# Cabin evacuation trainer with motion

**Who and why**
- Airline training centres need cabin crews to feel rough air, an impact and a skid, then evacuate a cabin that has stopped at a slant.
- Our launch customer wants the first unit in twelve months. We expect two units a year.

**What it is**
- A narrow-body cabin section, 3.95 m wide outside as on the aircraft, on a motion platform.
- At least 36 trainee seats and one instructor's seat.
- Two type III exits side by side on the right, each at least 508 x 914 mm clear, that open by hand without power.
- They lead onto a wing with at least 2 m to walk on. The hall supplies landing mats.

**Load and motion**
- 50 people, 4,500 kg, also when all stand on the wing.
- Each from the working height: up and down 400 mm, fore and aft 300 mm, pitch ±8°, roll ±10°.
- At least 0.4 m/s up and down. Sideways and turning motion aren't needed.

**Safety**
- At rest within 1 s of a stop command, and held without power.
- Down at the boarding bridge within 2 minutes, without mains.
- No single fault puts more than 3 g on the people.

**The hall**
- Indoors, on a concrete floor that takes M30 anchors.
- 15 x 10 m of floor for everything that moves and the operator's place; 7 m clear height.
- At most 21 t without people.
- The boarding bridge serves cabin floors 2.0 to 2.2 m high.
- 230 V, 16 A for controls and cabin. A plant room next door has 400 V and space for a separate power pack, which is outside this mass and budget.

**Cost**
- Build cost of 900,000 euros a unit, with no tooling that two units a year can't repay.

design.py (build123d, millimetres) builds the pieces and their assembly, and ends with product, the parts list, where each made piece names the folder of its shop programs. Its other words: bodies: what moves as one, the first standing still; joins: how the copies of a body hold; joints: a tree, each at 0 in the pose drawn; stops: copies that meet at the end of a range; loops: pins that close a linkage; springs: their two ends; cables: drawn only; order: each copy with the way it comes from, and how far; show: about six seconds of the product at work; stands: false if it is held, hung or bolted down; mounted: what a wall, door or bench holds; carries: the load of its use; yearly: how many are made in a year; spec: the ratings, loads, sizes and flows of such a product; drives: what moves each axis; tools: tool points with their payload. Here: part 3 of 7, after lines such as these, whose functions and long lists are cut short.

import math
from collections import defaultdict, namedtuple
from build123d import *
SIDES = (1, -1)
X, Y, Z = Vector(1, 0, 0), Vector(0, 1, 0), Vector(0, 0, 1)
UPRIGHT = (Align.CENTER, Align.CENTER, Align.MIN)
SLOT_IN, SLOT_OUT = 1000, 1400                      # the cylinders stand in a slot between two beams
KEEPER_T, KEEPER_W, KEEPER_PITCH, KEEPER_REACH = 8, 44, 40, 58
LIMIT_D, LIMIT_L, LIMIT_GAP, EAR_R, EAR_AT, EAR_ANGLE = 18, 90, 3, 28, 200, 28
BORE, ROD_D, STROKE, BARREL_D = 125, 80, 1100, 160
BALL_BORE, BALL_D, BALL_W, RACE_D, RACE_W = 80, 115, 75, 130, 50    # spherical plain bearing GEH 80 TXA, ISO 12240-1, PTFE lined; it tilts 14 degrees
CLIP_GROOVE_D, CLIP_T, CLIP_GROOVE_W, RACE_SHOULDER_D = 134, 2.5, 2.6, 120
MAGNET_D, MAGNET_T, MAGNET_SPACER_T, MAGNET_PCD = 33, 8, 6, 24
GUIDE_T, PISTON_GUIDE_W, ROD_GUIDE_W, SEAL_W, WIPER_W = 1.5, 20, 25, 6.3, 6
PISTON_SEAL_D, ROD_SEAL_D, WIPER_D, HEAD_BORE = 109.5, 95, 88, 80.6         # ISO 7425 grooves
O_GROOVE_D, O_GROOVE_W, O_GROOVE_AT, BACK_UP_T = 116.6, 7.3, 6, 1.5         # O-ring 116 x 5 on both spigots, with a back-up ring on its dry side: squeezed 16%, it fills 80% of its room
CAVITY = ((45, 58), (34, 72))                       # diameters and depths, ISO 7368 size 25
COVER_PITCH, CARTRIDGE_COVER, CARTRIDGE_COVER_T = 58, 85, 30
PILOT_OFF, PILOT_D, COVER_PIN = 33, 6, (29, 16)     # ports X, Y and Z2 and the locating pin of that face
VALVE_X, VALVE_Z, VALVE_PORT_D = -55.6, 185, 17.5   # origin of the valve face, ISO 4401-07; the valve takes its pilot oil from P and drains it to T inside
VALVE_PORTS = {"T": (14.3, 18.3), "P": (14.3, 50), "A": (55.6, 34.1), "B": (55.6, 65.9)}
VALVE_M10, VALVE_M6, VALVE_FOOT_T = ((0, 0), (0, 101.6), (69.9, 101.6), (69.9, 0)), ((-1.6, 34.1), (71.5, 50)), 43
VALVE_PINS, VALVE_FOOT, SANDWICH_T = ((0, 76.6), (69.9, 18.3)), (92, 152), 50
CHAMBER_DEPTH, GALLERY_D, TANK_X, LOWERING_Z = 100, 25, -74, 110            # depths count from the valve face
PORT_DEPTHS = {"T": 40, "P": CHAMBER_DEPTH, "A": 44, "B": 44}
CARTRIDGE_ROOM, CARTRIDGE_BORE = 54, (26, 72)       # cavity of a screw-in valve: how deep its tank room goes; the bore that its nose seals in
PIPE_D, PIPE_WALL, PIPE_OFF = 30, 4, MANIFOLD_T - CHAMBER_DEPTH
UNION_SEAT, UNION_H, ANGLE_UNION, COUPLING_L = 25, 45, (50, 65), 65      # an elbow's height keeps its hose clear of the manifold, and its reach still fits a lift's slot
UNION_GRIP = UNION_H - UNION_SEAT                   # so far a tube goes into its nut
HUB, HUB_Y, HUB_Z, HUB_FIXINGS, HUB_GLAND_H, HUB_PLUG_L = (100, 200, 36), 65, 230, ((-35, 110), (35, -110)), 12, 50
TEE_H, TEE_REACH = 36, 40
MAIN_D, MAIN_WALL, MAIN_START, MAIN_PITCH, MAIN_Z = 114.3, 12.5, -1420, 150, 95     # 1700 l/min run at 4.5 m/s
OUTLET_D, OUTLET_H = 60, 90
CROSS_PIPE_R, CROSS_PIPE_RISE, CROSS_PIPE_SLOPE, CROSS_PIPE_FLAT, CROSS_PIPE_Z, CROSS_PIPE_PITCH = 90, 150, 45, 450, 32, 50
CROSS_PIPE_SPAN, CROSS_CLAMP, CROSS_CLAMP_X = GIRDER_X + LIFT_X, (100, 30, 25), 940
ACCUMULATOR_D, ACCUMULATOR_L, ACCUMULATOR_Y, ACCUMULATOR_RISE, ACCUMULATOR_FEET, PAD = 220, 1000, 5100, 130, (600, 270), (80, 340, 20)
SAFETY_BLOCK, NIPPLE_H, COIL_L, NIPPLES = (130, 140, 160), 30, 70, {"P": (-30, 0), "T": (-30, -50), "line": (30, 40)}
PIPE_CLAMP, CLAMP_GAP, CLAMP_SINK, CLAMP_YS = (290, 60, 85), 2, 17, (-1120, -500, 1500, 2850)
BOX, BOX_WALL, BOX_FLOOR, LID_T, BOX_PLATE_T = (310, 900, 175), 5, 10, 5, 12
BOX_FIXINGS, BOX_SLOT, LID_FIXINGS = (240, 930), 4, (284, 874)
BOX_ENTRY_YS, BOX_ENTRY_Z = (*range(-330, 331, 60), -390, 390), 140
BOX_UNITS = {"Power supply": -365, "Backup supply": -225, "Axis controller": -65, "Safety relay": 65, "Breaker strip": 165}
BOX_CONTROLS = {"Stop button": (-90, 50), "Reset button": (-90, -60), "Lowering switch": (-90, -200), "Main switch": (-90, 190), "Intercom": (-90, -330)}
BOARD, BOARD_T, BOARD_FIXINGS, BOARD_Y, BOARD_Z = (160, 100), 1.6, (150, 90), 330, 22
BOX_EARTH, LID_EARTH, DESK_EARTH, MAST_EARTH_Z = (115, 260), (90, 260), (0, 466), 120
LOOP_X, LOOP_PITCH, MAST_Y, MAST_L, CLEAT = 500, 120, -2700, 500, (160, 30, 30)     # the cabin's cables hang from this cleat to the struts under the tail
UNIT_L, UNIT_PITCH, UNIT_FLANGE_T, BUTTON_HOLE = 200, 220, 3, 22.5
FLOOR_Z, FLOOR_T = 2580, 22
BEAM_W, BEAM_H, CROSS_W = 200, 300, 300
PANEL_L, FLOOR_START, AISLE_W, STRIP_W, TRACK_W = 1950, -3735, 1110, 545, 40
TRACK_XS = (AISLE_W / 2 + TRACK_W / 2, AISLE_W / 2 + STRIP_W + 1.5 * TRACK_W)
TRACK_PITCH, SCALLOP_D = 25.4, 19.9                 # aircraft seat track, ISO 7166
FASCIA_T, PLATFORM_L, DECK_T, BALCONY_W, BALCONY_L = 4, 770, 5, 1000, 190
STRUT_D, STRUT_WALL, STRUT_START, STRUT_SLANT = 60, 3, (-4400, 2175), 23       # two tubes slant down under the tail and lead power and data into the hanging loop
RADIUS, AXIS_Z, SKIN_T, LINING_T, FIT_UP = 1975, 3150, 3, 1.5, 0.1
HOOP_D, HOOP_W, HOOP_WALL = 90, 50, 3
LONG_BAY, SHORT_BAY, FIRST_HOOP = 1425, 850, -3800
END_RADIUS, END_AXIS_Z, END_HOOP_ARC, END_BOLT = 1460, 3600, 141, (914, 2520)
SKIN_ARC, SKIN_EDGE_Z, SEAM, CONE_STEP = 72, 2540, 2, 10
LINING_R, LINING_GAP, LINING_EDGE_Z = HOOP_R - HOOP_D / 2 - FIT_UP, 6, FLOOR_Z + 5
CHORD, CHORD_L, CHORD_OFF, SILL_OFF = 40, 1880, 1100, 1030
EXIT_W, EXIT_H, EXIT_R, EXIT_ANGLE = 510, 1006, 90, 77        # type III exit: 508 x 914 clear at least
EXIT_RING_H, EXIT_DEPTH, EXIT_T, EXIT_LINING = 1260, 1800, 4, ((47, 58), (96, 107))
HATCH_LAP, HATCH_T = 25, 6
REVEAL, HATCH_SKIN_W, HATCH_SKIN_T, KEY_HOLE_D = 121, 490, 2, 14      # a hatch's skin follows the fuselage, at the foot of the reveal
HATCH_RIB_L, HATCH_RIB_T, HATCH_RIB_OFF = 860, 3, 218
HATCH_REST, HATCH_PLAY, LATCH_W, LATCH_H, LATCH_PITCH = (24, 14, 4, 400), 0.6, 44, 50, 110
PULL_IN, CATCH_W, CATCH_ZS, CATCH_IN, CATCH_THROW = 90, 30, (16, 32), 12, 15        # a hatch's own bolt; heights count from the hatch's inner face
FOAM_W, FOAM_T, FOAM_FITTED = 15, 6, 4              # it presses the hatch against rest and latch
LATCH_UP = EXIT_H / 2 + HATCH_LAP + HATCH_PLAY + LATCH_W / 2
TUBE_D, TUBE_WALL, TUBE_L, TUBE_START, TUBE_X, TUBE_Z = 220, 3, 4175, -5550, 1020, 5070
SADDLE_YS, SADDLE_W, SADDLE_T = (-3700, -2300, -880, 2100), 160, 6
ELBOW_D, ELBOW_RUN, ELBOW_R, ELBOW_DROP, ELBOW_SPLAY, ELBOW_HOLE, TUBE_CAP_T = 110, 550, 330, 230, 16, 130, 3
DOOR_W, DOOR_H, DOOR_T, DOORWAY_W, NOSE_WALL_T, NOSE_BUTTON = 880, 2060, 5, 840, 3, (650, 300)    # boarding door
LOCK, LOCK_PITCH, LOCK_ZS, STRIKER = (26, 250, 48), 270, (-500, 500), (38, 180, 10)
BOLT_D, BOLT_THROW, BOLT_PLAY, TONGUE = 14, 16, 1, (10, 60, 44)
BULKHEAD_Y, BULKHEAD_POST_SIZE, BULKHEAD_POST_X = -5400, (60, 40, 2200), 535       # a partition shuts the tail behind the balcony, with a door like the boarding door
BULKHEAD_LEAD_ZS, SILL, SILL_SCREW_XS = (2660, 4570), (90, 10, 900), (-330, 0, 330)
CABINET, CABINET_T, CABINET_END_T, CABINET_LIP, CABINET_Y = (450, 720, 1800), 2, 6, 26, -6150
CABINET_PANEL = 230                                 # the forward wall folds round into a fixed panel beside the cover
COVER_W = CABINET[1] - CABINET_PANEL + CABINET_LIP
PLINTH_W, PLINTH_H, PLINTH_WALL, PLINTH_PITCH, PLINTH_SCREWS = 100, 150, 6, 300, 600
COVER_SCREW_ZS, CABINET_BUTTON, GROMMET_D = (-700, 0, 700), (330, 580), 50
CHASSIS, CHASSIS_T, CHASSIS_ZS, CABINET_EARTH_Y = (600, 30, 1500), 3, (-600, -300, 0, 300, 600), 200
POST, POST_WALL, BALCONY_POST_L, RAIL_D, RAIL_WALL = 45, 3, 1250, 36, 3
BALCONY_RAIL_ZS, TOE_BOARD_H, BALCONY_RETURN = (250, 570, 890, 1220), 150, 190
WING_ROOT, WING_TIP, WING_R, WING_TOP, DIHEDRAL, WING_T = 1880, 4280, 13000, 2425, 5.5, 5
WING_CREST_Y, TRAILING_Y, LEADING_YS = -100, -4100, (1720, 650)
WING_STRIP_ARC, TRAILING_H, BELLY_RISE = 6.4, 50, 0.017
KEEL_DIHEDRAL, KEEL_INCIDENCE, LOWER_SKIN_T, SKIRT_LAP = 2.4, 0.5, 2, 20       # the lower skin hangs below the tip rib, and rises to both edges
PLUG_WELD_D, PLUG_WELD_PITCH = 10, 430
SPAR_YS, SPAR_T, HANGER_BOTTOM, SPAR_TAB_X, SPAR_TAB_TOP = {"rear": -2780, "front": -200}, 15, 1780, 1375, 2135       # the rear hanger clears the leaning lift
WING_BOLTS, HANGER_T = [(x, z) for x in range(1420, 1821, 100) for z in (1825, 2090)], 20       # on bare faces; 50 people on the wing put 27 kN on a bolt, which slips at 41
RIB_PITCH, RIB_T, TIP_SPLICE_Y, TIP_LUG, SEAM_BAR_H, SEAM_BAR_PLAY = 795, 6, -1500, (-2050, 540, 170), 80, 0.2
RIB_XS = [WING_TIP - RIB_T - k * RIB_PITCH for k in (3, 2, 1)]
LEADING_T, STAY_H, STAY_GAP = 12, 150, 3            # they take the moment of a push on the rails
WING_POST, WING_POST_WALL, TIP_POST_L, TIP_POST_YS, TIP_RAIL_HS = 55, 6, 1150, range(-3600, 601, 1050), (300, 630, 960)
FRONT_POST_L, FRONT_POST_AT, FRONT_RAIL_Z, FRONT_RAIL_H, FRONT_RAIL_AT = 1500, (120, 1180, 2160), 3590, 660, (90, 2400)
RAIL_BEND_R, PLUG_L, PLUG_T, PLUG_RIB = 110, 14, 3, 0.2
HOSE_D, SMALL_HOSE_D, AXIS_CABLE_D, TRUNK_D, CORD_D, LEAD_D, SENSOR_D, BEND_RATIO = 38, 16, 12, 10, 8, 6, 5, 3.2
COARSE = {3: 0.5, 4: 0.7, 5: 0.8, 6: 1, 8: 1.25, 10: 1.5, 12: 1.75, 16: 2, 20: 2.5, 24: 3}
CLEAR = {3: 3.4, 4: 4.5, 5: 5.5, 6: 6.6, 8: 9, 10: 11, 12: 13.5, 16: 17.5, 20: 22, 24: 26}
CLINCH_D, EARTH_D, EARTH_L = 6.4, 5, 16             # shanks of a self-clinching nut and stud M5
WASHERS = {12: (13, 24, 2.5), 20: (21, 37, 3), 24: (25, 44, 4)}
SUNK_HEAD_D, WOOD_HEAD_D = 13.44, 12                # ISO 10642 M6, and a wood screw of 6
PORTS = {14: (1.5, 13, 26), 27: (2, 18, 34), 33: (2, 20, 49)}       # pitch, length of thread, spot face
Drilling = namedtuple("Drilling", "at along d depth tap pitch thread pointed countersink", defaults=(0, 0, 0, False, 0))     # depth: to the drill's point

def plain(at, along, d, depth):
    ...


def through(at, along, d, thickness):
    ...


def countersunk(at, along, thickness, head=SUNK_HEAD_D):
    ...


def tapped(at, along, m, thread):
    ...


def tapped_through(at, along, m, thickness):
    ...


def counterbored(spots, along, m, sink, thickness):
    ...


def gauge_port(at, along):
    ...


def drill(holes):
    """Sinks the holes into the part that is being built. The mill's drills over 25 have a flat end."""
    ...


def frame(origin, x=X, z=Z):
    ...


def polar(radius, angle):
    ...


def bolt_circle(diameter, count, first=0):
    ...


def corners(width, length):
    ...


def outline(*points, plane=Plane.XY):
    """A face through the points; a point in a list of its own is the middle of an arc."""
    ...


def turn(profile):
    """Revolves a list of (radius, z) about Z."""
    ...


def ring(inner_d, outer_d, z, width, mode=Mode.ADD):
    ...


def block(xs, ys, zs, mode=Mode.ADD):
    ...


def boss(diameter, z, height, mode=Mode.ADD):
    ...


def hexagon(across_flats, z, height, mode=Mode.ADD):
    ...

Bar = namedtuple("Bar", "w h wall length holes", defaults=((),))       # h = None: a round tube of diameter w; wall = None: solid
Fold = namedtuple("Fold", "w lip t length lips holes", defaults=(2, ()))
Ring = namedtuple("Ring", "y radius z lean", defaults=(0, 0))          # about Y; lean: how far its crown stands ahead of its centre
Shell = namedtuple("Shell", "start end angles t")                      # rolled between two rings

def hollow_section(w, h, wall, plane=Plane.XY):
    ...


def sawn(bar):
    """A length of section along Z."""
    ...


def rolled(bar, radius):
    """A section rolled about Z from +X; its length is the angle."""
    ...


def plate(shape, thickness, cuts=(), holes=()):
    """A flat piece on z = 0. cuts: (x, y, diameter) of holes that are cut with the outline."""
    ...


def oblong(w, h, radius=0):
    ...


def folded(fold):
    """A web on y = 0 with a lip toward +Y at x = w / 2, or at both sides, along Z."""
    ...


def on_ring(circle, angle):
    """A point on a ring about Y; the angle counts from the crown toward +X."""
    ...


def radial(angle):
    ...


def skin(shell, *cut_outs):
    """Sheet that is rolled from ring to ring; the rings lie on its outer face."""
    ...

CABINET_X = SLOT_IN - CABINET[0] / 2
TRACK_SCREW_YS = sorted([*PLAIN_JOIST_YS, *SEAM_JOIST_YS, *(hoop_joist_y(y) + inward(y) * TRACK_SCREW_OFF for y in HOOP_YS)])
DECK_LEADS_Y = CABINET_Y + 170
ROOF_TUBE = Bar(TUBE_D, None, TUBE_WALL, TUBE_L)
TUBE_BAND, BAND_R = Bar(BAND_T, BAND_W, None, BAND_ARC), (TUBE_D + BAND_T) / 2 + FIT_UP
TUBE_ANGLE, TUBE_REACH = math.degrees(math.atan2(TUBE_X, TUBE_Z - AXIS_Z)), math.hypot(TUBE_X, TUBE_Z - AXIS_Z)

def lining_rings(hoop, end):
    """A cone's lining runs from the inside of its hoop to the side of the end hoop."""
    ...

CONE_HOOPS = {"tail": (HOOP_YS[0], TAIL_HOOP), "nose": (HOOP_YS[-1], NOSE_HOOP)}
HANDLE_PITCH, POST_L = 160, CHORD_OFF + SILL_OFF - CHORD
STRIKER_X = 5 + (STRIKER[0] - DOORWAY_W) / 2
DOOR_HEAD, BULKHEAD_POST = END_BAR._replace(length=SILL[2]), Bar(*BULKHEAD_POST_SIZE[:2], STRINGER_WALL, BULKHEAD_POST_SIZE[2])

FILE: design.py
DOOR_SILL = Bar(*SILL[:2], None, SILL[2], [countersunk((0, SILL[1] / 2, SILL[2] / 2 + x), -Y, SILL[1], WOOD_HEAD_D) for x in SILL_SCREW_XS])


def bulkhead_rim(angle):
    """Just inside the tail's lining, at the bulkhead's aft face."""
    start, end = (on_ring(circle, angle) for circle in lining_rings(*CONE_HOOPS["tail"]))
    run = (end - start) / (end.Y - start.Y)
    spot = start + run * (BULKHEAD_Y - NOSE_WALL_T - start.Y) - radial(angle) * (LINING_T + FIT_UP) * math.hypot(1, run.dot(radial(angle)))
    return spot.X, spot.Z + AXIS_Z


def bulkhead(cuts=()):
    """One half, with a hole for a grommet at its top and at its foot."""
    foot = bulkhead_rim(max(angle for angle in range(180) if bulkhead_rim(angle)[1] > LINING_EDGE_Z + CONE_STEP))
    inner, head = DOORWAY_W / 2, END_AXIS_Z + CHORD_OFF - 1.5 * CHORD
    shape = outline((inner, LINING_EDGE_Z), (foot[0] - 2 * (foot[1] - LINING_EDGE_Z), LINING_EDGE_Z), foot, [bulkhead_rim(65)], bulkhead_rim(0), (0, head), (inner, head))
    return plate(shape, NOSE_WALL_T, [*((CABINET_X, z, GROMMET_D) for z in BULKHEAD_LEAD_ZS), *cuts])


def make_bulkhead():
    return bulkhead()


def make_button_bulkhead():
    return bulkhead([(NOSE_BUTTON[0], END_AXIS_Z + NOSE_BUTTON[1], BUTTON_HOLE)])


def make_bulkhead_post():
    return sawn(BULKHEAD_POST)


def make_door_head():
    return sawn(DOOR_HEAD)


def make_door_sill():
    return sawn(DOOR_SILL)


# ---------------------------------------------------------------- exits: X runs down the fuselage, Z outward
LATCH_HOLES = [through((-LATCH_UP, side * LATCH_PITCH / 2, 0), Z, CLINCH_D, EXIT_T) for side in SIDES]
HATCH_GRIP_X, PULL_X = 250, PULL_IN - EXIT_H / 2 - HATCH_LAP
HATCH_HOLES = [through((x, side * HANDLE_PITCH / 2, HATCH_T), -Z, CLEAR[5], HATCH_T) for x in (PULL_X, HATCH_GRIP_X) for side in SIDES]
SKIN_INSIDE = RADIUS - SKIN_T - FIT_UP
JAMB_HALF = EXIT_H / 2 + EXIT_T
LINTEL_H = math.sqrt(SKIN_INSIDE ** 2 - JAMB_HALF ** 2) - EXIT_DEPTH


def make_exit_ring():
    with BuildSketch() as shape:
        Rectangle(EXIT_RING_H, SHORT_BAY - HOOP_W)
        RectangleRounded(EXIT_H - 20, EXIT_W, EXIT_R, mode=Mode.SUBTRACT)
    return plate(shape.sketch, EXIT_T, holes=LATCH_HOLES)


def make_jamb():
    return plate(outline((-JAMB_HALF, 0), (JAMB_HALF, 0), (JAMB_HALF, LINTEL_H), [(0, SKIN_INSIDE - EXIT_DEPTH)], (-JAMB_HALF, LINTEL_H)), EXIT_T)


def make_lintel():
    return plate(oblong(EXIT_W, LINTEL_H), EXIT_T)


HATCH_R, HATCH_FACE = RADIUS - REVEAL, EXIT_DEPTH - EXIT_T - FOAM_FITTED       # both count from the fuselage's axis
HATCH_ARC = math.degrees(math.acos((HATCH_FACE + FIT_UP) / (HATCH_R - HATCH_SKIN_T)))
HATCH_SKIN = Shell(Ring(-EXIT_W / 2, HATCH_R), Ring(EXIT_W / 2, HATCH_R), (-HATCH_ARC - 1, HATCH_ARC + 1), HATCH_SKIN_T)


def make_hatch():
    """The inner panel of a plug hatch: it carries seal, handle and bolt."""
    return plate(oblong(EXIT_H + 2 * HATCH_LAP, EXIT_W + 2 * HATCH_LAP, EXIT_R), HATCH_T, holes=HATCH_HOLES)


def make_hatch_rib():
    half, r = HATCH_RIB_L / 2, HATCH_R - HATCH_SKIN_T - FIT_UP
    end = math.sqrt(r ** 2 - half ** 2) - HATCH_FACE
    return plate(outline((-half, 0), (half, 0), (half, end), [(0, r - HATCH_FACE)], (-half, end)), HATCH_RIB_T)


def make_hatch_skin():
    """It arches over three ribs, and its ends come down on the inner panel. A key reaches the handles' screws through it."""
    with BuildSketch() as scrap:
        Rectangle(2 * EXIT_H, 2 * EXIT_W)
        RectangleRounded(2 * polar(HATCH_R, HATCH_ARC)[1], HATCH_SKIN_W, EXIT_R, mode=Mode.SUBTRACT)
        with Locations(*((hole.at.X, hole.at.Y) for hole in HATCH_HOLES)):
            Circle(KEY_HOLE_D / 2)
    return skin(HATCH_SKIN, extrude(scrap.sketch, 2 * RADIUS))


def make_hatch_rest():
    """The hatch stands in one such angle and between two more; once its bolt is pulled, it tips inward and lifts out."""
    lip, shelf, t, length = HATCH_REST
    return plate(outline((0, 0), (lip, 0), (lip, t), (t, t), (t, shelf), (0, shelf)), length)


# ---------------------------------------------------------------- roof tubes
def make_roof_tube():
    return sawn(ROOF_TUBE)


def make_tube_band():
    return rolled(TUBE_BAND, BAND_R)


def make_saddle():
    half, skin_r, tube_r = SADDLE_W / 2, RADIUS + FIT_UP, TUBE_D / 2 + FIT_UP
    low, high = math.sqrt(skin_r ** 2 - half ** 2), TUBE_REACH - math.sqrt(tube_r ** 2 - half ** 2)
    return plate(outline((-half, low), [(0, skin_r)], (half, low), (half, high), [(0, TUBE_REACH - tube_r)], (-half, high)), SADDLE_T)


def make_tube_cap():
    with BuildSketch() as shape:
        Circle(TUBE_D / 2)
    return plate(shape.sketch, TUBE_CAP_T, [(0, 0, ELBOW_D - 2 * TUBE_WALL)])


def bent_tube(d, wall, points, radius):
    """Round tube along a line with rounded corners in the XY plane, which starts along +X."""
    with BuildPart() as piece:
        with BuildLine() as path:
            FilletPolyline(*points, radius=radius)
        sweep(hollow_section(d, None, wall, Plane.YZ), path.line)
    return piece.part


def make_elbow():
    return bent_tube(ELBOW_D, TUBE_WALL, [(0, 0), (ELBOW_RUN + ELBOW_R, 0), (ELBOW_RUN + ELBOW_R, ELBOW_R + ELBOW_DROP)], ELBOW_R)


# ================================================================ cabinets and balcony
CABINET_WALL_H, CABINET_WALL_W = CABINET[2] - 2 * CABINET_END_T, CABINET[0] - 2 * CABINET_T
COVER_SCREW_IN = 15
CABINET_WALL, PANEL_WALL = (Fold(CABINET_WALL_W, lip, CABINET_T, CABINET_WALL_H, 1,
                                 [through((CABINET_WALL_W / 2, lip - CABINET_LIP + COVER_SCREW_IN, CABINET_WALL_H / 2 + z), -X, CLINCH_D, CABINET_T) for z in COVER_SCREW_ZS])
                            for lip in (CABINET_LIP, CABINET_PANEL))
BUTTON_AT = Vector(CABINET_BUTTON[0] - CABINET[0] / 2, 0, CABINET_WALL_H - CABINET_BUTTON[1])
BUTTON_WALL = CABINET_WALL._replace(holes=[*CABINET_WALL.holes, through(BUTTON_AT, Y, BUTTON_HOLE, CABINET_T)])
CHASSIS_FOLD = Fold(CHASSIS[0], CHASSIS[1], CHASSIS_T, CHASSIS[2], 2,
                    [*(through((side * UNIT_PITCH / 2, 0, CHASSIS[2] / 2 + z), Y, CLINCH_D, CHASSIS_T) for z in CHASSIS_ZS for side in SIDES),
                     through((CABINET_EARTH_Y, 0, CHASSIS[2] / 2 + CHASSIS_ZS[0]), Y, EARTH_D, CHASSIS_T)])
COVER_HOLES = [through((CABINET_EARTH_Y, CHASSIS_ZS[0], 0), Z, EARTH_D, CABINET_T)]
LID_HOLES = [through((*LID_EARTH, 0), Z, EARTH_D, LID_T)]
PLINTH = Bar(PLINTH_W, PLINTH_H, PLINTH_WALL, CABINET[1],
             [tapped_through((0, PLINTH_H / 2, CABINET[1] / 2 + side * PLINTH_SCREWS / 2), -Y, 6, PLINTH_WALL) for side in SIDES])
BALCONY_POST = Bar(POST, POST, POST_WALL, BALCONY_POST_L)
BALCONY_BAR = Bar(RAIL_D, None, RAIL_WALL, BALCONY_W - 2 * POST - 20)
RETURN_BAR = Bar(RAIL_D, None, RAIL_WALL, BALCONY_RETURN)
LEADS_OFF = DECK_LEADS_Y - CABINET_Y

def make_cabinet_wall():
    return folded(CABINET_WALL)


def make_panel_wall():
    return folded(PANEL_WALL)


def make_button_wall():
    return folded(BUTTON_WALL)


def make_cabinet_back():
    return plate(oblong(CABINET[1], CABINET_WALL_H), CABINET_T)


def make_cabinet_floor():
    cuts = [*((x, y, 7) for x, y in corners(PLINTH_PITCH, PLINTH_SCREWS)), (0, LEADS_OFF, GROMMET_D)]
    return plate(oblong(*CABINET[:2]), CABINET_END_T, cuts)


def make_cabinet_roof():
    return plate(oblong(*CABINET[:2]), CABINET_END_T, [(0, LEADS_OFF, GROMMET_D)])


def make_cabinet_cover():
    cuts = [(side * (COVER_W / 2 - COVER_SCREW_IN), z, 6.5) for z in COVER_SCREW_ZS for side in SIDES]
    return plate(oblong(COVER_W, CABINET_WALL_H - 4), CABINET_T, cuts, COVER_HOLES)


def make_chassis():
    return folded(CHASSIS_FOLD)


def make_plinth():
    return sawn(PLINTH)


def make_balcony_post():
    return sawn(BALCONY_POST)


def make_balcony_bar():
    return sawn(BALCONY_BAR)


def make_return_bar():
    return sawn(RETURN_BAR)


def make_toe_board():
    return plate(oblong(BALCONY_BAR.length, TOE_BOARD_H), FASCIA_T)


# ================================================================ wing
SLOPE = math.tan(math.radians(DIHEDRAL))
TIP_RIB_X = WING_TIP - RIB_T
LEADING_FROM, LEADING_TO = Vector(WING_TIP - 2 * RIB_T, LEADING_YS[1]), Vector(WING_ROOT, LEADING_YS[0])
LEADING_WAY = (LEADING_TO - LEADING_FROM).normalized()
LEADING_L = round((LEADING_TO - LEADING_FROM).length)
LEADING_OUT = Vector(LEADING_WAY.Y, -LEADING_WAY.X)
TRAILING_ANGLE = math.degrees(math.asin((WING_CREST_Y - TRAILING_Y) / WING_R))
TIP_POST, FRONT_POST = (Bar(WING_POST, WING_POST, WING_POST_WALL, length) for length in (TIP_POST_L, FRONT_POST_L))
TIP_RAIL_ANGLES = [math.degrees(math.asin((y - WING_CREST_Y) / WING_R)) for y in (TIP_POST_YS[0] - 30, TIP_POST_YS[-1] + 15)]
TIP_RAIL = Bar(RAIL_D, None, RAIL_WALL, round(TIP_RAIL_ANGLES[1] - TIP_RAIL_ANGLES[0], 1))
KNEE_RAIL = Bar(RAIL_D, None, RAIL_WALL, FRONT_POST_AT[-1] + 30 - FRONT_RAIL_AT[0])
FRONT_RAIL_L = FRONT_RAIL_AT[1] - FRONT_RAIL_AT[0]


def wing_top(x, y, below=0):
    """Height of the walking face, or of a face so far below it."""
    return WING_TOP + (x - WING_ROOT) * SLOPE - WING_R + math.sqrt((WING_R - below) ** 2 - (y - WING_CREST_Y) ** 2)


def wing_inside(x, y):
    return wing_top(x, y, WING_T + FIT_UP)


def wing_belly(x, y):
    return wing_top(x, TRAILING_Y) - TRAILING_H + (y - TRAILING_Y) * BELLY_RISE


def leading_y(x):
    return LEADING_FROM.Y + (x - LEADING_FROM.X) * LEADING_WAY.Y / LEADING_WAY.X


def on_keel(x, y):
    """A point of the flat that lies under both spars."""
    rise = (x - WING_ROOT) * math.tan(math.radians(KEEL_DIHEDRAL)) + (y - TRAILING_Y) * math.tan(math.radians(KEEL_INCIDENCE))
    return Vector(x, y, wing_belly(WING_ROOT, TRAILING_Y) + rise)


REAR_SEAM_Y, FRONT_SEAM_Y = (y + SPAR_T / 2 for y in SPAR_YS.values())
MIDDLE_SEAM_Y, SPAN_XS = (REAR_SEAM_Y + FRONT_SEAM_Y) / 2, (WING_ROOT, TIP_RIB_X - FIT_UP)
TRAILING_FOOT = [Vector(x, TRAILING_Y, wing_belly(x, TRAILING_Y)) for x in SPAN_XS]
REAR_SEAM, MIDDLE_SEAM, FRONT_SEAM = ([on_keel(x, y) for x in SPAN_XS] for y in (REAR_SEAM_Y, MIDDLE_SEAM_Y, FRONT_SEAM_Y))
CHIN = Vector(TIP_RIB_X, leading_y(TIP_RIB_X) + LEADING_T / LEADING_OUT.Y, wing_belly(TIP_RIB_X, LEADING_YS[1])) - FRONT_SEAM[1]      # from the flat up to the leading edge
CHIN_SEAM = [on_keel(WING_ROOT, FRONT_SEAM_Y + leading_y(WING_ROOT) - leading_y(TIP_RIB_X)), FRONT_SEAM[1]]
LOWER_SKINS = {"Trailing lower skin": [*TRAILING_FOOT, REAR_SEAM[1]], "Aft lower skin": [*REAR_SEAM[::-1], TRAILING_FOOT[0]],
               "Middle lower skin": [*REAR_SEAM, *MIDDLE_SEAM[::-1]], "Fore lower skin": [*FRONT_SEAM, CHIN_SEAM[0]],
               "Leading lower skin": [*CHIN_SEAM, *(spot + CHIN for spot in CHIN_SEAM[::-1])]}       # corners of their upper faces
LOWER_PLANES = {name: Plane(a, b - a, (c - a).cross(b - a)) for name, (a, b, c, *_) in LOWER_SKINS.items()}


def wing_bottom(*spots):
    """Height of an edge that stands on the lower skin at all these spots."""
    return FIT_UP + max((plane.origin - Vector(x, y)).dot(plane.z_dir) / plane.z_dir.Z for plane in LOWER_PLANES.values() for x, y in spots)


def lower_skin(name):
    """Welded round its rim, and through plug holes to the two ribs between root and tip."""
    plane, rim_ = LOWER_PLANES[name], LOWER_SKINS[name]
    ys = [REAR_SEAM_Y + (k + 0.5) * PLUG_WELD_PITCH for k in range(-3, 10)]
    spots = [Vector(x + RIB_T / 2, y, wing_bottom((x, y))) for x in RIB_XS[1:] for y in ys]
    plugs = [spot for spot in spots if all((b - a).normalized().cross(spot - a).Z > 4 * PLUG_WELD_D for a, b in zip(rim_, rim_[1:] + rim_[:1]))]
    edge, holes = ([tuple(plane.to_local_coords(spot))[:2] for spot in group] for group in (rim_, plugs))
    return plate(outline(*edge[::-1]), LOWER_SKIN_T, [(*hole, PLUG_WELD_D) for hole in holes])


def make_trailing_lower_skin():
    return lower_skin("Trailing lower skin")


def make_aft_lower_skin():
    return lower_skin("Aft lower skin")


def make_middle_lower_skin():
    return lower_skin("Middle lower skin")


def make_fore_lower_skin():
    return lower_skin("Fore lower skin")


def make_leading_lower_skin():
    return lower_skin("Leading lower skin")


def wing_shell(strip):
    """Strips count from the trailing edge. Y runs along the span, X aft."""
    span = WING_TIP - WING_ROOT - 1
    first = TRAILING_ANGLE - strip * WING_STRIP_ARC
    last = first - WING_STRIP_ARC * (1.1 if strip == 3 else 1)
    return Shell(Ring(0, WING_R, -WING_R), Ring(span, WING_R, span * SLOPE - WING_R), (last + math.degrees(FIT_UP / WING_R), first), WING_T)


WING_SKIN_AT = frame((WING_ROOT, WING_CREST_Y, WING_TOP), -Y)


def make_trailing_skin():
    return skin(wing_shell(0))


def make_ramp_skin():
    return skin(wing_shell(1))


def make_crest_skin():
    return skin(wing_shell(2))


def make_leading_skin():
    ahead = frame(LEADING_FROM + LEADING_OUT * (LEADING_T - 2), -LEADING_WAY) * Solid.make_box(WING_R, WING_R, WING_R, Plane((-WING_R / 2, 0, 0)))
    return skin(wing_shell(3), WING_SKIN_AT.inverse() * ahead)


def rib_plate(x, foot):
    """In the plane (y, z) at the station x: from the points of its lower edge up to the walking face."""
    aft, fore = foot[0][0], foot[-1][0]
    middle = (aft + fore) / 2
    return plate(outline(*foot, (fore, wing_inside(x, fore)), [(middle, wing_inside(x, middle))], (aft, wing_inside(x, aft))), RIB_T)


def rib_foot(x, bay):
    """The lower skin's line behind, between or ahead of the spars."""
    aft, fore = {"aft": (TRAILING_Y + RIB_T + 2, SPAR_YS["rear"]), "middle": (SPAR_YS["rear"] + SPAR_T, SPAR_YS["front"]), "nose": (SPAR_YS["front"] + SPAR_T, leading_y(x + RIB_T))}[bay]
    creases = [a.Y + (b.Y - a.Y) * (x + RIB_T - a.X) / (b.X - a.X) for a, b in ((TRAILING_FOOT[0], REAR_SEAM[1]), CHIN_SEAM)]
    return [(y, wing_bottom((x, y), (x + RIB_T, y))) for y in (aft, *(y for y in creases if aft + RIB_T < y < fore - RIB_T), fore)]


def rib(station, bay):
    return rib_plate(RIB_XS[station], rib_foot(RIB_XS[station], bay))


def make_root_aft_rib():
    return rib(0, "aft")


def make_inner_aft_rib():
    return rib(1, "aft")


def make_outer_aft_rib():
    return rib(2, "aft")


def make_root_middle_rib():
    return rib(0, "middle")


def make_inner_middle_rib():
    return rib(1, "middle")


def make_outer_middle_rib():
    return rib(2, "middle")


def make_root_nose_rib():
    return rib(0, "nose")


def make_inner_nose_rib():
    return rib(1, "nose")


def make_outer_nose_rib():
    return rib(2, "nose")


def skirt(bay):
    """Closes the wing between the lower skin and the inside of the tip rib."""
    foot = rib_foot(TIP_RIB_X - RIB_T, bay)
    return plate(outline(*foot, *((y, wing_belly(TIP_RIB_X, y) + SKIRT_LAP) for y, _ in (foot[-1], foot[0]))), RIB_T)


def make_aft_skirt():
    return skirt("aft")


def make_middle_skirt():
    return skirt("middle")


def make_nose_skirt():
    return skirt("nose")


def tip_rib(*foot):
    """foot: y, and how far the edge hangs below its straight line there."""
    return rib_plate(TIP_RIB_X, [(y, wing_belly(TIP_RIB_X, y) - drop) for y, drop in foot])


def make_aft_tip_rib():
    """With the pointed lug that hangs below it."""
    y, width, drop = TIP_LUG
    return tip_rib((TRAILING_Y + 2, 0), (y - width / 2, 0), (y, drop), (y + width / 2, 0), (TIP_SPLICE_Y, 0))


def make_fore_tip_rib():
    return tip_rib((TIP_SPLICE_Y, 0), (LEADING_YS[1] - 1, 0))


def spar(name):
    y = SPAR_YS[name]
    root, tip = (wing_bottom((x, y), (x, y + SPAR_T)) for x in SPAN_XS)
    shape = outline((SPAR_TAB_X, root), (WING_ROOT, root), (TIP_RIB_X, tip), (TIP_RIB_X, wing_inside(TIP_RIB_X, y)),
                    (WING_ROOT, wing_inside(WING_ROOT, y)), (SLOT_OUT + BEAM_W + 20, SPAR_TAB_TOP), (SPAR_TAB_X, SPAR_TAB_TOP))
    return plate(shape, SPAR_T, [(x, z, CLEAR[20]) for x, z in WING_BOLTS])


def make_rear_spar():
    return spar("rear")


def make_front_spar():
    return spar("front")


def make_trailing_edge():
    y = TRAILING_Y + 2
    return plate(outline(*((x, wing_bottom((x, y), (x, y + RIB_T))) for x in SPAN_XS), *((x, wing_inside(x, y)) for x in SPAN_XS[::-1])), RIB_T)


def make_leading_edge():
    spots = [(s, *(tuple(LEADING_FROM + LEADING_WAY * s + LEADING_OUT * off)[:2] for off in (0, LEADING_T))) for s in (0, LEADING_L / 2, LEADING_L)]
    top = [(s, wing_inside(*outer)) for s, _, outer in spots]
    return plate(outline(*((s, wing_bottom(inner, outer)) for s, inner, outer in spots[::2]), top[2], [top[1]], top[0]), LEADING_T)


def between_ribs(depth, play=0):
    run = RIB_PITCH - RIB_T - 2 * play
    return plate(outline((0, -depth), (0, 0), (-run, -run * SLOPE), (-run, -run * SLOPE - depth)), RIB_T)


def make_post_stay():
    """Behind a post, from the tip rib to the next."""
    return between_ribs(STAY_H)


def make_seam_bar():
    """Under a seam of the walking face: it backs the weld and carries a footstep to the ribs"""
    return between_ribs(SEAM_BAR_H, SEAM_BAR_PLAY)


def make_tip_post():
    return sawn(TIP_POST)


def make_front_post():
    return sawn(FRONT_POST)


def make_tip_rail():
    return rolled(TIP_RAIL, WING_R)


def make_front_rail():
    return bent_tube(RAIL_D, RAIL_WALL, [(0, 0), (FRONT_RAIL_L, 0), (FRONT_RAIL_L, FRONT_RAIL_H), (0, FRONT_RAIL_H)], RAIL_BEND_R)


def make_knee_rail():
    return sawn(KNEE_RAIL)


# ================================================================ bought parts
HEXAGONS = {5: (8, 3.5, 4.7), 12: (18, 7.5, 10.8), 20: (30, 12.5, 18), 24: (36, 15, 21.5)}       # across flats, head, nut
SOCKETS = {3: (5.5, 2.5), 4: (7, 3), 5: (8.5, 4), 6: (10, 5), 8: (13, 6), 10: (16, 8), 12: (18, 10), 16: (24, 14), 24: (36, 19)}


def make_cap_screw(m, length):
    head, key = SOCKETS[m]
    with BuildPart() as piece:
        boss(m, -length, length)
        boss(head, 0, m)
        hexagon(key, 0.45 * m, m, Mode.SUBTRACT)
    return piece.part


def make_bolt(m, length):
    with BuildPart() as piece:
        boss(m, -length, length)
        hexagon(HEXAGONS[m][0], 0, HEXAGONS[m][1])
    return piece.part


def nut(d, across_flats, height):
    with BuildPart() as piece:
        hexagon(across_flats, 0, height)
        boss(d, 0, height, Mode.SUBTRACT)
    return piece.part


def make_nut(m):
    return nut(m, *HEXAGONS[m][::2])


def make_lock_nut(m):
    across_flats, _, height = HEXAGONS[m]
    with BuildPart() as piece:
        hexagon(across_flats, 0, height)
        boss(0.87 * across_flats, height, 0.3 * m)
        Hole(m / 2)
    return piece.part


def make_washer(m):
    return band(*WASHERS[m])


def make_earth_stud():
    with BuildPart() as piece:
        boss(EARTH_D, 0, EARTH_L)
    return piece.part


def make_grease_nipple():
    with BuildPart() as piece:
        turn([(0, -5.5), (4, -5.5), (4, 3), (2.4, 4.5), (2.4, 5.5), [(3.25, 7.5)], (2, 9.5), (0, 9.5)])
        hexagon(9, 0, 3)
    return piece.part


def make_cable_cleat():
    with BuildPart() as piece:
        Box(*CLEAT, align=UPRIGHT)
        drill([through((side * LOOP_PITCH / 2, -CLEAT[1] / 2, CLEAT[2] / 2), Y, TRUNK_D, CLEAT[1]) for side in SIDES])
    return piece.part


def make_hatch_seal():
    with BuildPart() as piece:
        with BuildSketch():
            for margin, mode in ((5, Mode.ADD), (5 + FOAM_W, Mode.SUBTRACT)):
                RectangleRounded(EXIT_H + 2 * (HATCH_LAP - margin), EXIT_W + 2 * (HATCH_LAP - margin), EXIT_R - margin, mode=mode)
        extrude(amount=FOAM_T)
    return piece.part


BOLT_FOOT, BOLT_COLLAR = 20, (18, 6)


def make_door_lock():
    """Guard lock: a spring throws its bolt, and only its solenoid or a key draws it back."""
    with BuildPart() as piece:
        Box(*LOCK, align=UPRIGHT)
        Box(LOCK[0], LOCK_PITCH + 20, UNIT_FLANGE_T, align=UPRIGHT)
        boss(BOLT_COLLAR[0] + 0.2, BOLT_FOOT - BOLT_THROW, BOLT_THROW + BOLT_COLLAR[1], Mode.SUBTRACT)
        boss(BOLT_D + 0.2, BOLT_FOOT, LOCK[2], Mode.SUBTRACT)
        drill([through((0, side * LOCK_PITCH / 2, 0), Z, CLEAR[5], UNIT_FLANGE_T) for side in SIDES])
    return piece.part


def make_lock_bolt():
    with BuildPart() as piece:
        turn([(0, BOLT_FOOT), (BOLT_D / 2, BOLT_FOOT), (BOLT_D / 2, LOCK[2] + BOLT_THROW - 2), (BOLT_D / 2 - 2, LOCK[2] + BOLT_THROW), (0, LOCK[2] + BOLT_THROW)])
        boss(BOLT_COLLAR[0], BOLT_FOOT, BOLT_COLLAR[1])
    return piece.part


STRIKER_THREADS = [tapped_through((0, side * HANDLE_PITCH / 2, 0), Z, 5, STRIKER[2]) for side in SIDES]


def make_striker():
    """Its tongue reaches in past the lock, whose bolt goes through it."""
    (w, length, t), (tongue_t, tongue_w, reach), beside = STRIKER, TONGUE, LOCK[2] + 2 - DOORWAY_W / 2 - STRIKER_X
    with BuildPart() as piece:
        block((-w / 2, beside + tongue_t), (-length / 2, length / 2), (0, t))
        block((beside, beside + tongue_t), (-tongue_w / 2, tongue_w / 2), (0, reach))
        drill([through((beside, 0, DOOR_INSIDE - NOSE_FACE + CHORD / 2), X, BOLT_D + 2 * BOLT_PLAY, tongue_t), *STRIKER_THREADS])
    return piece.part


def make_clinch_nut():
    with BuildPart() as piece:
        ring(5, CLINCH_D, -0.9, 0.9)
        ring(5, 8.7, 0, 2)
    return piece.part


def make_cable_gland():
    with BuildPart() as piece:
        turn([(0, -8), (6, -8), (6, 5.5), (8.4, 5.5), (8.4, 16), (6, 22), (0, 22)])
        hexagon(15, 0, 3.5)
        Hole(3.5)
    return piece.part


def make_tube_plug(bar):
    """A cap on z = 0; its ribbed body is squeezed into the tube."""
    inside = [size and size - 2 * (bar.wall - PLUG_RIB) for size in (bar.w, bar.h)]
    with BuildPart() as piece:
        with BuildSketch():
            RectangleRounded(bar.w, bar.h, 2 * bar.wall) if bar.h else Circle(bar.w / 2)
        extrude(amount=PLUG_T)
        extrude(hollow_section(*inside, (bar.wall + PLUG_RIB) / 2 + 0.2), PLUG_L, dir=-Z)
    return piece.part


def make_strut_grip():
    """A strain relief in a strut's mouth: its cone keeps the cable from kinking."""
    bore, body = TRUNK_D / 2, STRUT_D / 2 - STRUT_WALL + PLUG_RIB
    with BuildPart() as piece:
        turn([(bore, -2 * PLUG_L), (body - 1, -2 * PLUG_L), (body, 3 - 2 * PLUG_L), (body, 0), (STRUT_D / 2, 0), (STRUT_D / 2, PLUG_T), (3 * bore, PLUG_T), (bore + 2, 40), (bore, 40)])
    return piece.part


def make_floor_screw():
    with BuildPart() as piece:
        turn([(0, -30), (3, -30), (3, 3 - SUNK_HEAD_D / 2), (SUNK_HEAD_D / 2, 0), (0, 0)])
        hexagon(4, -2.5, 2.5, Mode.SUBTRACT)
    return piece.part


def make_wood_screw():
    with BuildPart() as piece:
        turn([(0, -30), (3, -22.8), (3, 3 - WOOD_HEAD_D / 2), (WOOD_HEAD_D / 2, 0), (0, 0)])
    return piece.part


def make_o_ring(bore, cord):
    with BuildPart() as piece:
        Torus((bore + cord) / 2, cord / 2)
    return piece.part


def band(inner_d, outer_d, width):
    with BuildPart() as piece:
        ring(inner_d, outer_d, 0, width)
    return piece.part


def make_bearing_ball():
    with BuildPart() as piece:
        Sphere(BALL_D / 2 - 0.04)
        Box(BALL_D, BALL_D, BALL_W, mode=Mode.INTERSECT)
        Hole(BALL_BORE / 2)
    return piece.part


def make_bearing_race():
    with BuildPart() as piece:
        Cylinder(RACE_D / 2, RACE_W)
        Sphere(BALL_D / 2, mode=Mode.SUBTRACT)
    return piece.part


def make_snap_ring():
    with BuildPart() as piece:
        ring(CLIP_GROOVE_D - 12, CLIP_GROOVE_D, 0, CLIP_T)
        block((0, CLIP_GROOVE_D), (-12, 12), (0, CLIP_T), Mode.SUBTRACT)
    return piece.part


def make_piston_guide():
    return band(BORE - 2 * GUIDE_T, BORE - 0.08, PISTON_GUIDE_W - 0.2)


def make_piston_seal():
    return band(PISTON_SEAL_D, BORE + 2, SEAL_W - 0.8)


def make_rod_guide():
    return band(ROD_D, ROD_D + 2 * GUIDE_T, ROD_GUIDE_W - 0.2)


def make_rod_seal():
    return band(ROD_D - 1.8, ROD_SEAL_D, SEAL_W - 0.8)


def make_wiper():
    return band(ROD_D - 1, WIPER_D, WIPER_W - 0.6)


def make_back_up_ring():
    """Its scarf cut lets it open over the spigot."""
    with BuildPart() as piece:
        ring(O_GROOVE_D, BORE, 0, BACK_UP_T)
        with Locations(Pos(BORE / 2, 0, BACK_UP_T / 2) * Rot(45, 0, 0)):
            Box(20, 0.5, 10, mode=Mode.SUBTRACT)
    return piece.part


def make_limit_sensor():
    with BuildPart() as piece:
        boss(LIMIT_D, 0, LIMIT_L - 20)
        boss(12, 0, LIMIT_L)
    return piece.part


def make_sensor_nut():
    return nut(LIMIT_D, 24, 4)


def make_position_magnet():
    with BuildPart() as piece:
        ring(13.5, MAGNET_D, 0, MAGNET_T)
        drill([through((side * MAGNET_PCD / 2, 0, 0), Z, 4.3, MAGNET_T) for side in SIDES])
    return piece.part


def make_position_transducer():
    with BuildPart() as piece:
        hexagon(46, -28, 28)
        boss(18, 0, 25)
        boss(10, 25, STROKE + 120)
    return piece.part


def make_pressure_transducer():
    with BuildPart() as piece:
        boss(13.16, -12, 12)
        hexagon(22, 0, 10)
        boss(22, 10, 38)
        boss(12, 48, 12)
    return piece.part


TEE_THREAD = gauge_port((0, 0, TEE_H), -Z)


def make_parking_tee():
    """It swivels in a gauge port and carries the transducer; a check valve sits in its side nipple, which points along +Y."""
    with BuildPart() as piece:
        boss(13.16, -12, 12)
        hexagon(22, 0, TEE_H)
        with Locations(Plane((0, 0, TEE_H / 2), z_dir=Y)):
            Cylinder(SMALL_HOSE_D / 2, TEE_REACH, align=UPRIGHT)
        drill([TEE_THREAD, through((0, 0, TEE_H), -Z, PILOT_D, TEE_H + 12)])
    return piece.part


VALVE_MIDDLE = (VALVE_M10[2][0] / 2, VALVE_M10[2][1] / 2)


def valve_foot(thickness):
    with Locations(VALVE_MIDDLE):
        Box(*VALVE_FOOT, thickness, align=UPRIGHT)


def valve_screw_holes(thickness):
    return [through((*spot, 0), Z, CLEAR[m], thickness) for m, spots in ((10, VALVE_M10), (6, VALVE_M6)) for spot in spots]


def make_proportional_valve():
    """Main stage, pilot stage and electronics, on the origin of its face."""
    x, y = VALVE_MIDDLE
    with BuildPart() as piece:
        valve_foot(VALVE_FOOT_T)
        block((x - 25, x + 25), (y - 115, y + 115), (12, 105))
        block((x - 23, x + 23), (y - 45, y + 45), (105, 160))
        with Locations(Plane((x, y, 135), z_dir=Y)):
            Cylinder(22, 200)
        block((x - 25, x + 25), (y - 70, y + 70), (160, 205))
        drill(valve_screw_holes(VALVE_FOOT_T))
    return piece.part


def sandwich_plate(ends):
    """The four ports pass through it; its cartridges stand out of its ends, under sealed caps."""
    x, y = VALVE_MIDDLE
    with BuildPart() as piece:
        valve_foot(SANDWICH_T)
        with Locations(*(Plane((x, y + end * VALVE_FOOT[1] / 2, SANDWICH_T / 2), z_dir=end * Y) for end in ends)):
            Cylinder(18, 35, align=UPRIGHT)
        drill([*valve_screw_holes(SANDWICH_T), *(through((*spot, 0), Z, VALVE_PORT_D, SANDWICH_T) for spot in VALVE_PORTS.values())])
    return piece.part


def make_reducing_valve():
    return sandwich_plate([1])


def make_flow_limiter():
    return sandwich_plate(SIDES)


def make_safety_valve():
    """Cartridge, cover and pilot solenoid, drawn open. With the solenoid dead, the higher of its two pressures shuts it through an orifice."""
    with BuildPart() as piece:
        for d, depth in CAVITY:
            boss(d - 0.08, 0.2 - depth, depth - 0.2)
        boss(GALLERY_D, -CAVITY[1][1], CAVITY[1][1] - 30, Mode.SUBTRACT)
        drill([through((0, -CAVITY[0][0] / 2, -PORT_DEPTHS["A"]), Y, 22, CAVITY[0][0])])
        Box(CARTRIDGE_COVER, CARTRIDGE_COVER, CARTRIDGE_COVER_T, align=UPRIGHT)
        block((-18, 18), (-32, 32), (CARTRIDGE_COVER_T, 75))
        boss(36, 75, 55)
        drill([through((x, y, 0), Z, CLEAR[12], CARTRIDGE_COVER_T) for x, y in corners(COVER_PITCH, COVER_PITCH)])
    return piece.part


def stud_end():
    """Thread M33 x 2, and the collar that holds its ED ring."""
    boss(33, -18, 18)
    boss(40, 0, 3)


def cartridge():
    boss(CARTRIDGE_BORE[0] - 0.08, 2 - CARTRIDGE_BORE[1], CARTRIDGE_BORE[1] - CARTRIDGE_ROOM - 3)
    boss(16, -CARTRIDGE_ROOM - 1, CARTRIDGE_ROOM)
    stud_end()
    hexagon(32, 3, 22)


def make_relief_valve():
    with BuildPart() as piece:
        cartridge()
        boss(20, 25, 30)
    return piece.part


def make_lowering_valve():
    """A seat valve with a flow regulator; its coil or the knob on it opens it."""
    with BuildPart() as piece:
        cartridge()
        boss(16, 25, 85)
        boss(32, 45, 45)
        boss(24, 95, 15)
    return piece.part


def make_union():
    with BuildPart() as piece:
        stud_end()
        hexagon(41, 3, 11)
        boss(38, 14, 6)
        hexagon(46, 20, UNION_H - 20)
        boss(PIPE_D - 2 * PIPE_WALL, -18, UNION_H, Mode.SUBTRACT)
        boss(PIPE_D, UNION_SEAT, UNION_H, Mode.SUBTRACT)
    return piece.part


def make_angle_union():
    """Its body swivels on the stud; the hose leaves along +Y."""
    (high, reach), bore = ANGLE_UNION, PIPE_D - 2 * PIPE_WALL
    with BuildPart() as piece:
        stud_end()
        hexagon(41, 3, 9)
        boss(38, 12, high + 8)
        with Locations(Plane((0, 0, high), z_dir=Y)):
            Cylinder(18, reach, align=UPRIGHT)
        extrude(outline(*bolt_circle(53, 6), plane=Plane((0, reach, high), x_dir=X, z_dir=-Y)), 25, dir=-Y)
        drill([plain((0, 0, -18), Z, bore, high + 35), plain((0, reach, high), -Y, bore - 1, reach)])
    return piece.part


def make_pipe_coupling():
    """A tube goes in from below, and a hose screws onto its top."""
    with BuildPart() as piece:
        boss(38, 0, COUPLING_L)
        hexagon(41, UNION_SEAT + 2, COUPLING_L - 2 * (UNION_SEAT + 2))
        for z in (0, COUPLING_L - UNION_SEAT):
            hexagon(46, z, UNION_SEAT)
        boss(PIPE_D - 2 * PIPE_WALL, 0, COUPLING_L, Mode.SUBTRACT)
        for z in (0, COUPLING_L - UNION_GRIP):
            boss(PIPE_D, z, UNION_GRIP, Mode.SUBTRACT)
    return piece.part


def plug(m, head, key):
    with BuildPart() as piece:
        boss(m, 2 - PORTS[m][1], PORTS[m][1] - 2)
        boss(head, 0, 4)
        hexagon(key, -4, 8, Mode.SUBTRACT)
    return piece.part


def make_gallery_plug():
    return plug(27, 32, 12)


def make_pilot_plug():
    return plug(14, 19, 6)


def make_bleed_valve():
    with BuildPart() as piece:
        boss(14, -11, 11)
        hexagon(19, 0, 10)
        boss(20, 10, 22)
    return piece.part


HUB_GLANDS = [(x, y) for x in (-25, 25) for y in (-66, -22, 22, 66)]


def make_sensor_hub():
    """Terminal box: each lead enters by a gland with all its cores, and the trunk plugs into the end."""
    w, length, h = HUB
    with BuildPart() as piece:
        Box(*HUB, align=UPRIGHT)
        Box(w, length + 40, UNIT_FLANGE_T, align=UPRIGHT)
        with Locations(*HUB_GLANDS):
            boss(15, h, HUB_GLAND_H)
        with Locations(Plane((0, length / 2, h / 2), z_dir=Y)):
            Cylinder(13, HUB_PLUG_L, align=UPRIGHT)
        drill([through((*spot, 0), Z, CLEAR[5], UNIT_FLANGE_T) for spot in HUB_FIXINGS])
    return piece.part


SAFETY_BLOCK_AT = Vector(-(ACCUMULATOR_L + SAFETY_BLOCK[0]) / 2, 0, ACCUMULATOR_RISE)


def make_parking_accumulator():
    """It lies along X on two feet. The block on its end holds charging check, relief, drain cock, reducing valve and parking valve."""
    with BuildPart() as piece:
        with Locations(Plane((0, 0, ACCUMULATOR_RISE), z_dir=X)):
            Cylinder(ACCUMULATOR_D / 2, ACCUMULATOR_L)
        with Locations(*((side * ACCUMULATOR_FEET[0] / 2, 0) for side in SIDES)):
            Box(60, ACCUMULATOR_FEET[1] + 50, KEEPER_T, align=UPRIGHT)
            Box(60, 160, 70, align=UPRIGHT)
        with Locations(SAFETY_BLOCK_AT):
            Box(*SAFETY_BLOCK)
        with Locations(*(Plane(SAFETY_BLOCK_AT + Vector(x, 0, z), z_dir=Y) for x, z in NIPPLES.values())):
            Cylinder(11, SAFETY_BLOCK[1] / 2 + NIPPLE_H, align=UPRIGHT)
        with Locations(Plane(SAFETY_BLOCK_AT, z_dir=-X)):
            Cylinder(18, SAFETY_BLOCK[0] / 2 + COIL_L, align=UPRIGHT)
        drill([through((x, y, 0), Z, CLEAR[12], KEEPER_T) for x, y in corners(*ACCUMULATOR_FEET)])
    return piece.part


def make_pipe_cap():
    outer, inner = MAIN_D / 2, MAIN_D / 2 - MAIN_WALL
    with BuildPart() as piece:
        turn([(0, outer), [polar(outer, 45)], (outer, 0), (inner, 0), [polar(inner, 45)], (0, inner)])
    return piece.part


def make_supply_flange():
    """Square flange to ISO 6164, size 80."""
    with BuildPart() as piece:
        ring(80, MAIN_D, 0, 50)
        with BuildSketch(Plane.XY.offset(50)):
            RectangleRounded(180, 180, 25)
            Circle(40, mode=Mode.SUBTRACT)
            with PolarLocations(175 / 2, 4, 45):
                Circle(33 / 2, mode=Mode.SUBTRACT)
        extrude(amount=60)
    return piece.part


OUTLET_THREAD = Drilling(Vector(0, 0, OUTLET_H), -Z, 31, 24, 33, 2, 20)


def make_pipe_outlet():
    """It sits on a main that runs along Y through the origin; a union seals on its flat top."""
    with BuildPart() as piece:
        boss(OUTLET_D, 0, OUTLET_H)
        with Locations(Plane.XZ):
            Cylinder(MAIN_D / 2 + FIT_UP, 2 * OUTLET_D, mode=Mode.SUBTRACT)
        boss(GALLERY_D, 0, OUTLET_H, Mode.SUBTRACT)
        drill([OUTLET_THREAD])
    return piece.part


CLAMP_THREAD, CROSS_CLAMP_THREAD = tapped((0, 0, -CLAMP_GAP), -Z, 16, 40), tapped((0, 0, -CLAMP_GAP), -Z, 8, 18)

def clamp_half(size, d, pitch, low, high, holes):
    with BuildPart() as piece:
        block((-size[0] / 2, size[0] / 2), (-size[1] / 2, size[1] / 2), (low, high))
        with Locations(*(Plane((side * pitch / 2, 0, 0), z_dir=Y) for side in SIDES)):
            Cylinder(d / 2, size[1], mode=Mode.SUBTRACT)
        drill(holes)
    return piece.part


def make_clamp_base():
    return clamp_half(PIPE_CLAMP, MAIN_D, MAIN_PITCH, -MAIN_Z, -CLAMP_GAP, [CLAMP_THREAD])


def make_clamp_top():
    return clamp_half(PIPE_CLAMP, MAIN_D, MAIN_PITCH, CLAMP_GAP, PIPE_CLAMP[2], counterbored([(0, 0, PIPE_CLAMP[2])], -Z, 16, CLAMP_SINK, PIPE_CLAMP[2]))


def make_cross_clamp_base():
    return clamp_half(CROSS_CLAMP, PIPE_D, CROSS_PIPE_PITCH, -CROSS_PIPE_Z, -CLAMP_GAP, [CROSS_CLAMP_THREAD])


def make_cross_clamp_top():
    return clamp_half(CROSS_CLAMP, PIPE_D, CROSS_PIPE_PITCH, CLAMP_GAP, CROSS_CLAMP[2], [through((0, 0, CROSS_CLAMP[2]), -Z, CLEAR[8], CROSS_CLAMP[2])])


BOX_THREADS = [*(tapped((x, y, BOX[2]), -Z, 5, 14) for x, y in corners(*LID_FIXINGS)),
               *(Drilling(Vector(side * UNIT_PITCH / 2, y, BOX_FLOOR), -Z, 5, 9.5, 5, COARSE[5], 8) for y in BOX_UNITS.values() for side in SIDES),
               tapped((*BOX_EARTH, BOARD_Z), -Z, 5, 12),
               *(tapped((x, BOARD_Y + y, BOARD_Z), -Z, 3, 8) for x, y in corners(*BOARD_FIXINGS))]
BOX_EAR_T = 8


def make_control_box():
    """Die-cast enclosure with its cable glands fitted."""
    w, length, h = BOX
    with BuildPart() as piece:
        extrude(oblong(w, length, 12), h)
        extrude(oblong(w - 2 * BOX_WALL, length - 2 * BOX_WALL, 7).moved(Pos(0, 0, BOX_FLOOR)), h, mode=Mode.SUBTRACT)
        with Locations(*corners(*LID_FIXINGS)):
            boss(22, 0, h)
        with Locations(*((x, BOARD_Y + y) for x, y in corners(*BOARD_FIXINGS))):
            boss(7, 0, BOARD_Z)
        with Locations(BOX_EARTH):
            boss(14, 0, BOARD_Z)
        with Locations(*corners(*BOX_FIXINGS)):
            Box(28, 32, BOX_EAR_T, align=UPRIGHT)
        with BuildSketch():
            with Locations(*corners(*BOX_FIXINGS)):
                SlotCenterToCenter(BOX_SLOT, CLEAR[6] + 0.4, rotation=90)
        extrude(amount=BOX_EAR_T, mode=Mode.SUBTRACT)
        with Locations(*(Plane((w / 2, y, BOX_ENTRY_Z), z_dir=X) for y in BOX_ENTRY_YS)):
            boss(30, 0, 26)
            boss(17, -BOX_WALL, 40, Mode.SUBTRACT)
        drill(BOX_THREADS)
    return piece.part


def make_control_lid():
    return plate(oblong(*BOX[:2], 12), LID_T, [*((*at, BUTTON_HOLE) for at in BOX_CONTROLS.values()), *((x, y, CLEAR[5]) for x, y in corners(*LID_FIXINGS))], LID_HOLES)


UNITS = {"Power supply": (110, 90), "Axis controller": (150, 90), "Cabin controller": (150, 110), "Amplifier": (300, 180), "Breaker strip": (90, 75),
         "Backup supply": (150, 100), "Safety relay": (90, 95), "Fuse strip": (90, 60)}


def make_unit(name):
    """A panel-mounted unit with a flange at each end and a field of terminals."""
    w, h = UNITS[name]
    with BuildPart() as piece:
        Box(UNIT_L, w, h - 10, align=UPRIGHT)
        Box(UNIT_L - 20, 80, h, align=UPRIGHT)
        Box(UNIT_PITCH + 20, w, UNIT_FLANGE_T, align=UPRIGHT)
        drill([through((side * UNIT_PITCH / 2, 0, 0), Z, CLEAR[5], UNIT_FLANGE_T) for side in SIDES])
    return piece.part


def make_stop_button():
    with BuildPart() as piece:
        turn([(0, -45), (9, -45), (9, -16), (11, -16), (11, 0), (45, 0), (45, 3), (15, 3), (15, 25), (22, 25), (22, 34), [(12, 39)], (0, 41)])
    return piece.part


def make_reset_button():
    with BuildPart() as piece:
        turn([(0, -45), (9, -45), (9, -16), (11, -16), (11, 0), (15, 0), (15, 9), (11, 9), (11, 12), (0, 12)])
    return piece.part


def make_intercom():
    with BuildPart() as piece:
        turn([(0, -45), (9, -45), (9, -16), (11, -16), (11, 0), (45, 0), (45, 18), (40, 23), (0, 23)])
    return piece.part


def rotary_switch(front, grip):
    with BuildPart() as piece:
        turn([(0, -45), (9, -45), (9, -16), (11, -16), (11, 0), (front / 2, 0), (front / 2, 10), (0, 10)])
        with Locations((0, 0, 10)):
            Box(*grip, align=UPRIGHT)
    return piece.part


def make_lowering_switch():
    return rotary_switch(30, (3, 22, 28))


def make_main_switch():
    return rotary_switch(64, (12, 56, 22))


def make_button_nut():
    return nut(22, 28, 6)


def make_grommet(t):
    r = GROMMET_D / 2
    with BuildPart() as piece:
        turn([(r - 5, -3), (r - 1, -3), (r + 2, -1), (r + 2, 0), (r, 0), (r, t), (r + 4, t), (r + 4, t + 3), (r - 5, t + 3)])
    return piece.part


TRACK_L, TRACK_FLOOR, TRACK_SLOT, TRACK_LIP, TRACK_SEAT = 3 * PANEL_L, 11, (12, 22), 4, 4


def make_seat_track():
    """Aircraft seat track, with a scallop in its lips at every inch."""
    (mouth, room), ends = TRACK_SLOT, (0, TRACK_L)
    with BuildPart() as piece:
        block((-TRACK_W / 2, TRACK_W / 2), ends, (0, FLOOR_T))
        block((-room / 2, room / 2), ends, (TRACK_FLOOR, FLOOR_T - TRACK_LIP), Mode.SUBTRACT)
        block((-mouth / 2, mouth / 2), ends, (TRACK_FLOOR, FLOOR_T), Mode.SUBTRACT)
        with Locations(*((0, k * TRACK_PITCH) for k in range(1, int(TRACK_L / TRACK_PITCH)))):
            boss(SCALLOP_D, TRACK_FLOOR + 1, FLOOR_T, Mode.SUBTRACT)
        with Locations(*((0, y - FLOOR_START) for y in TRACK_SCREW_YS)):
            boss(CLEAR[6], 0, FLOOR_T, Mode.SUBTRACT)
            boss(11.5, TRACK_SEAT, FLOOR_T, Mode.SUBTRACT)
    return piece.part


SEAT_FROM, SEAT_W, ARMREST_W, SEAT_TOE, SEAT_SHOE, SEAT_SCREW_L = 230, 410, 50, 30, 5, 45
SEAT_LOCKS = {side: [Drilling(Vector(side * x, TRACK_PITCH, SEAT_TOE), -Z, 18.5, SEAT_TOE + 6, 20, 1.5, SEAT_TOE) for x in TRACK_XS] for side in SIDES}
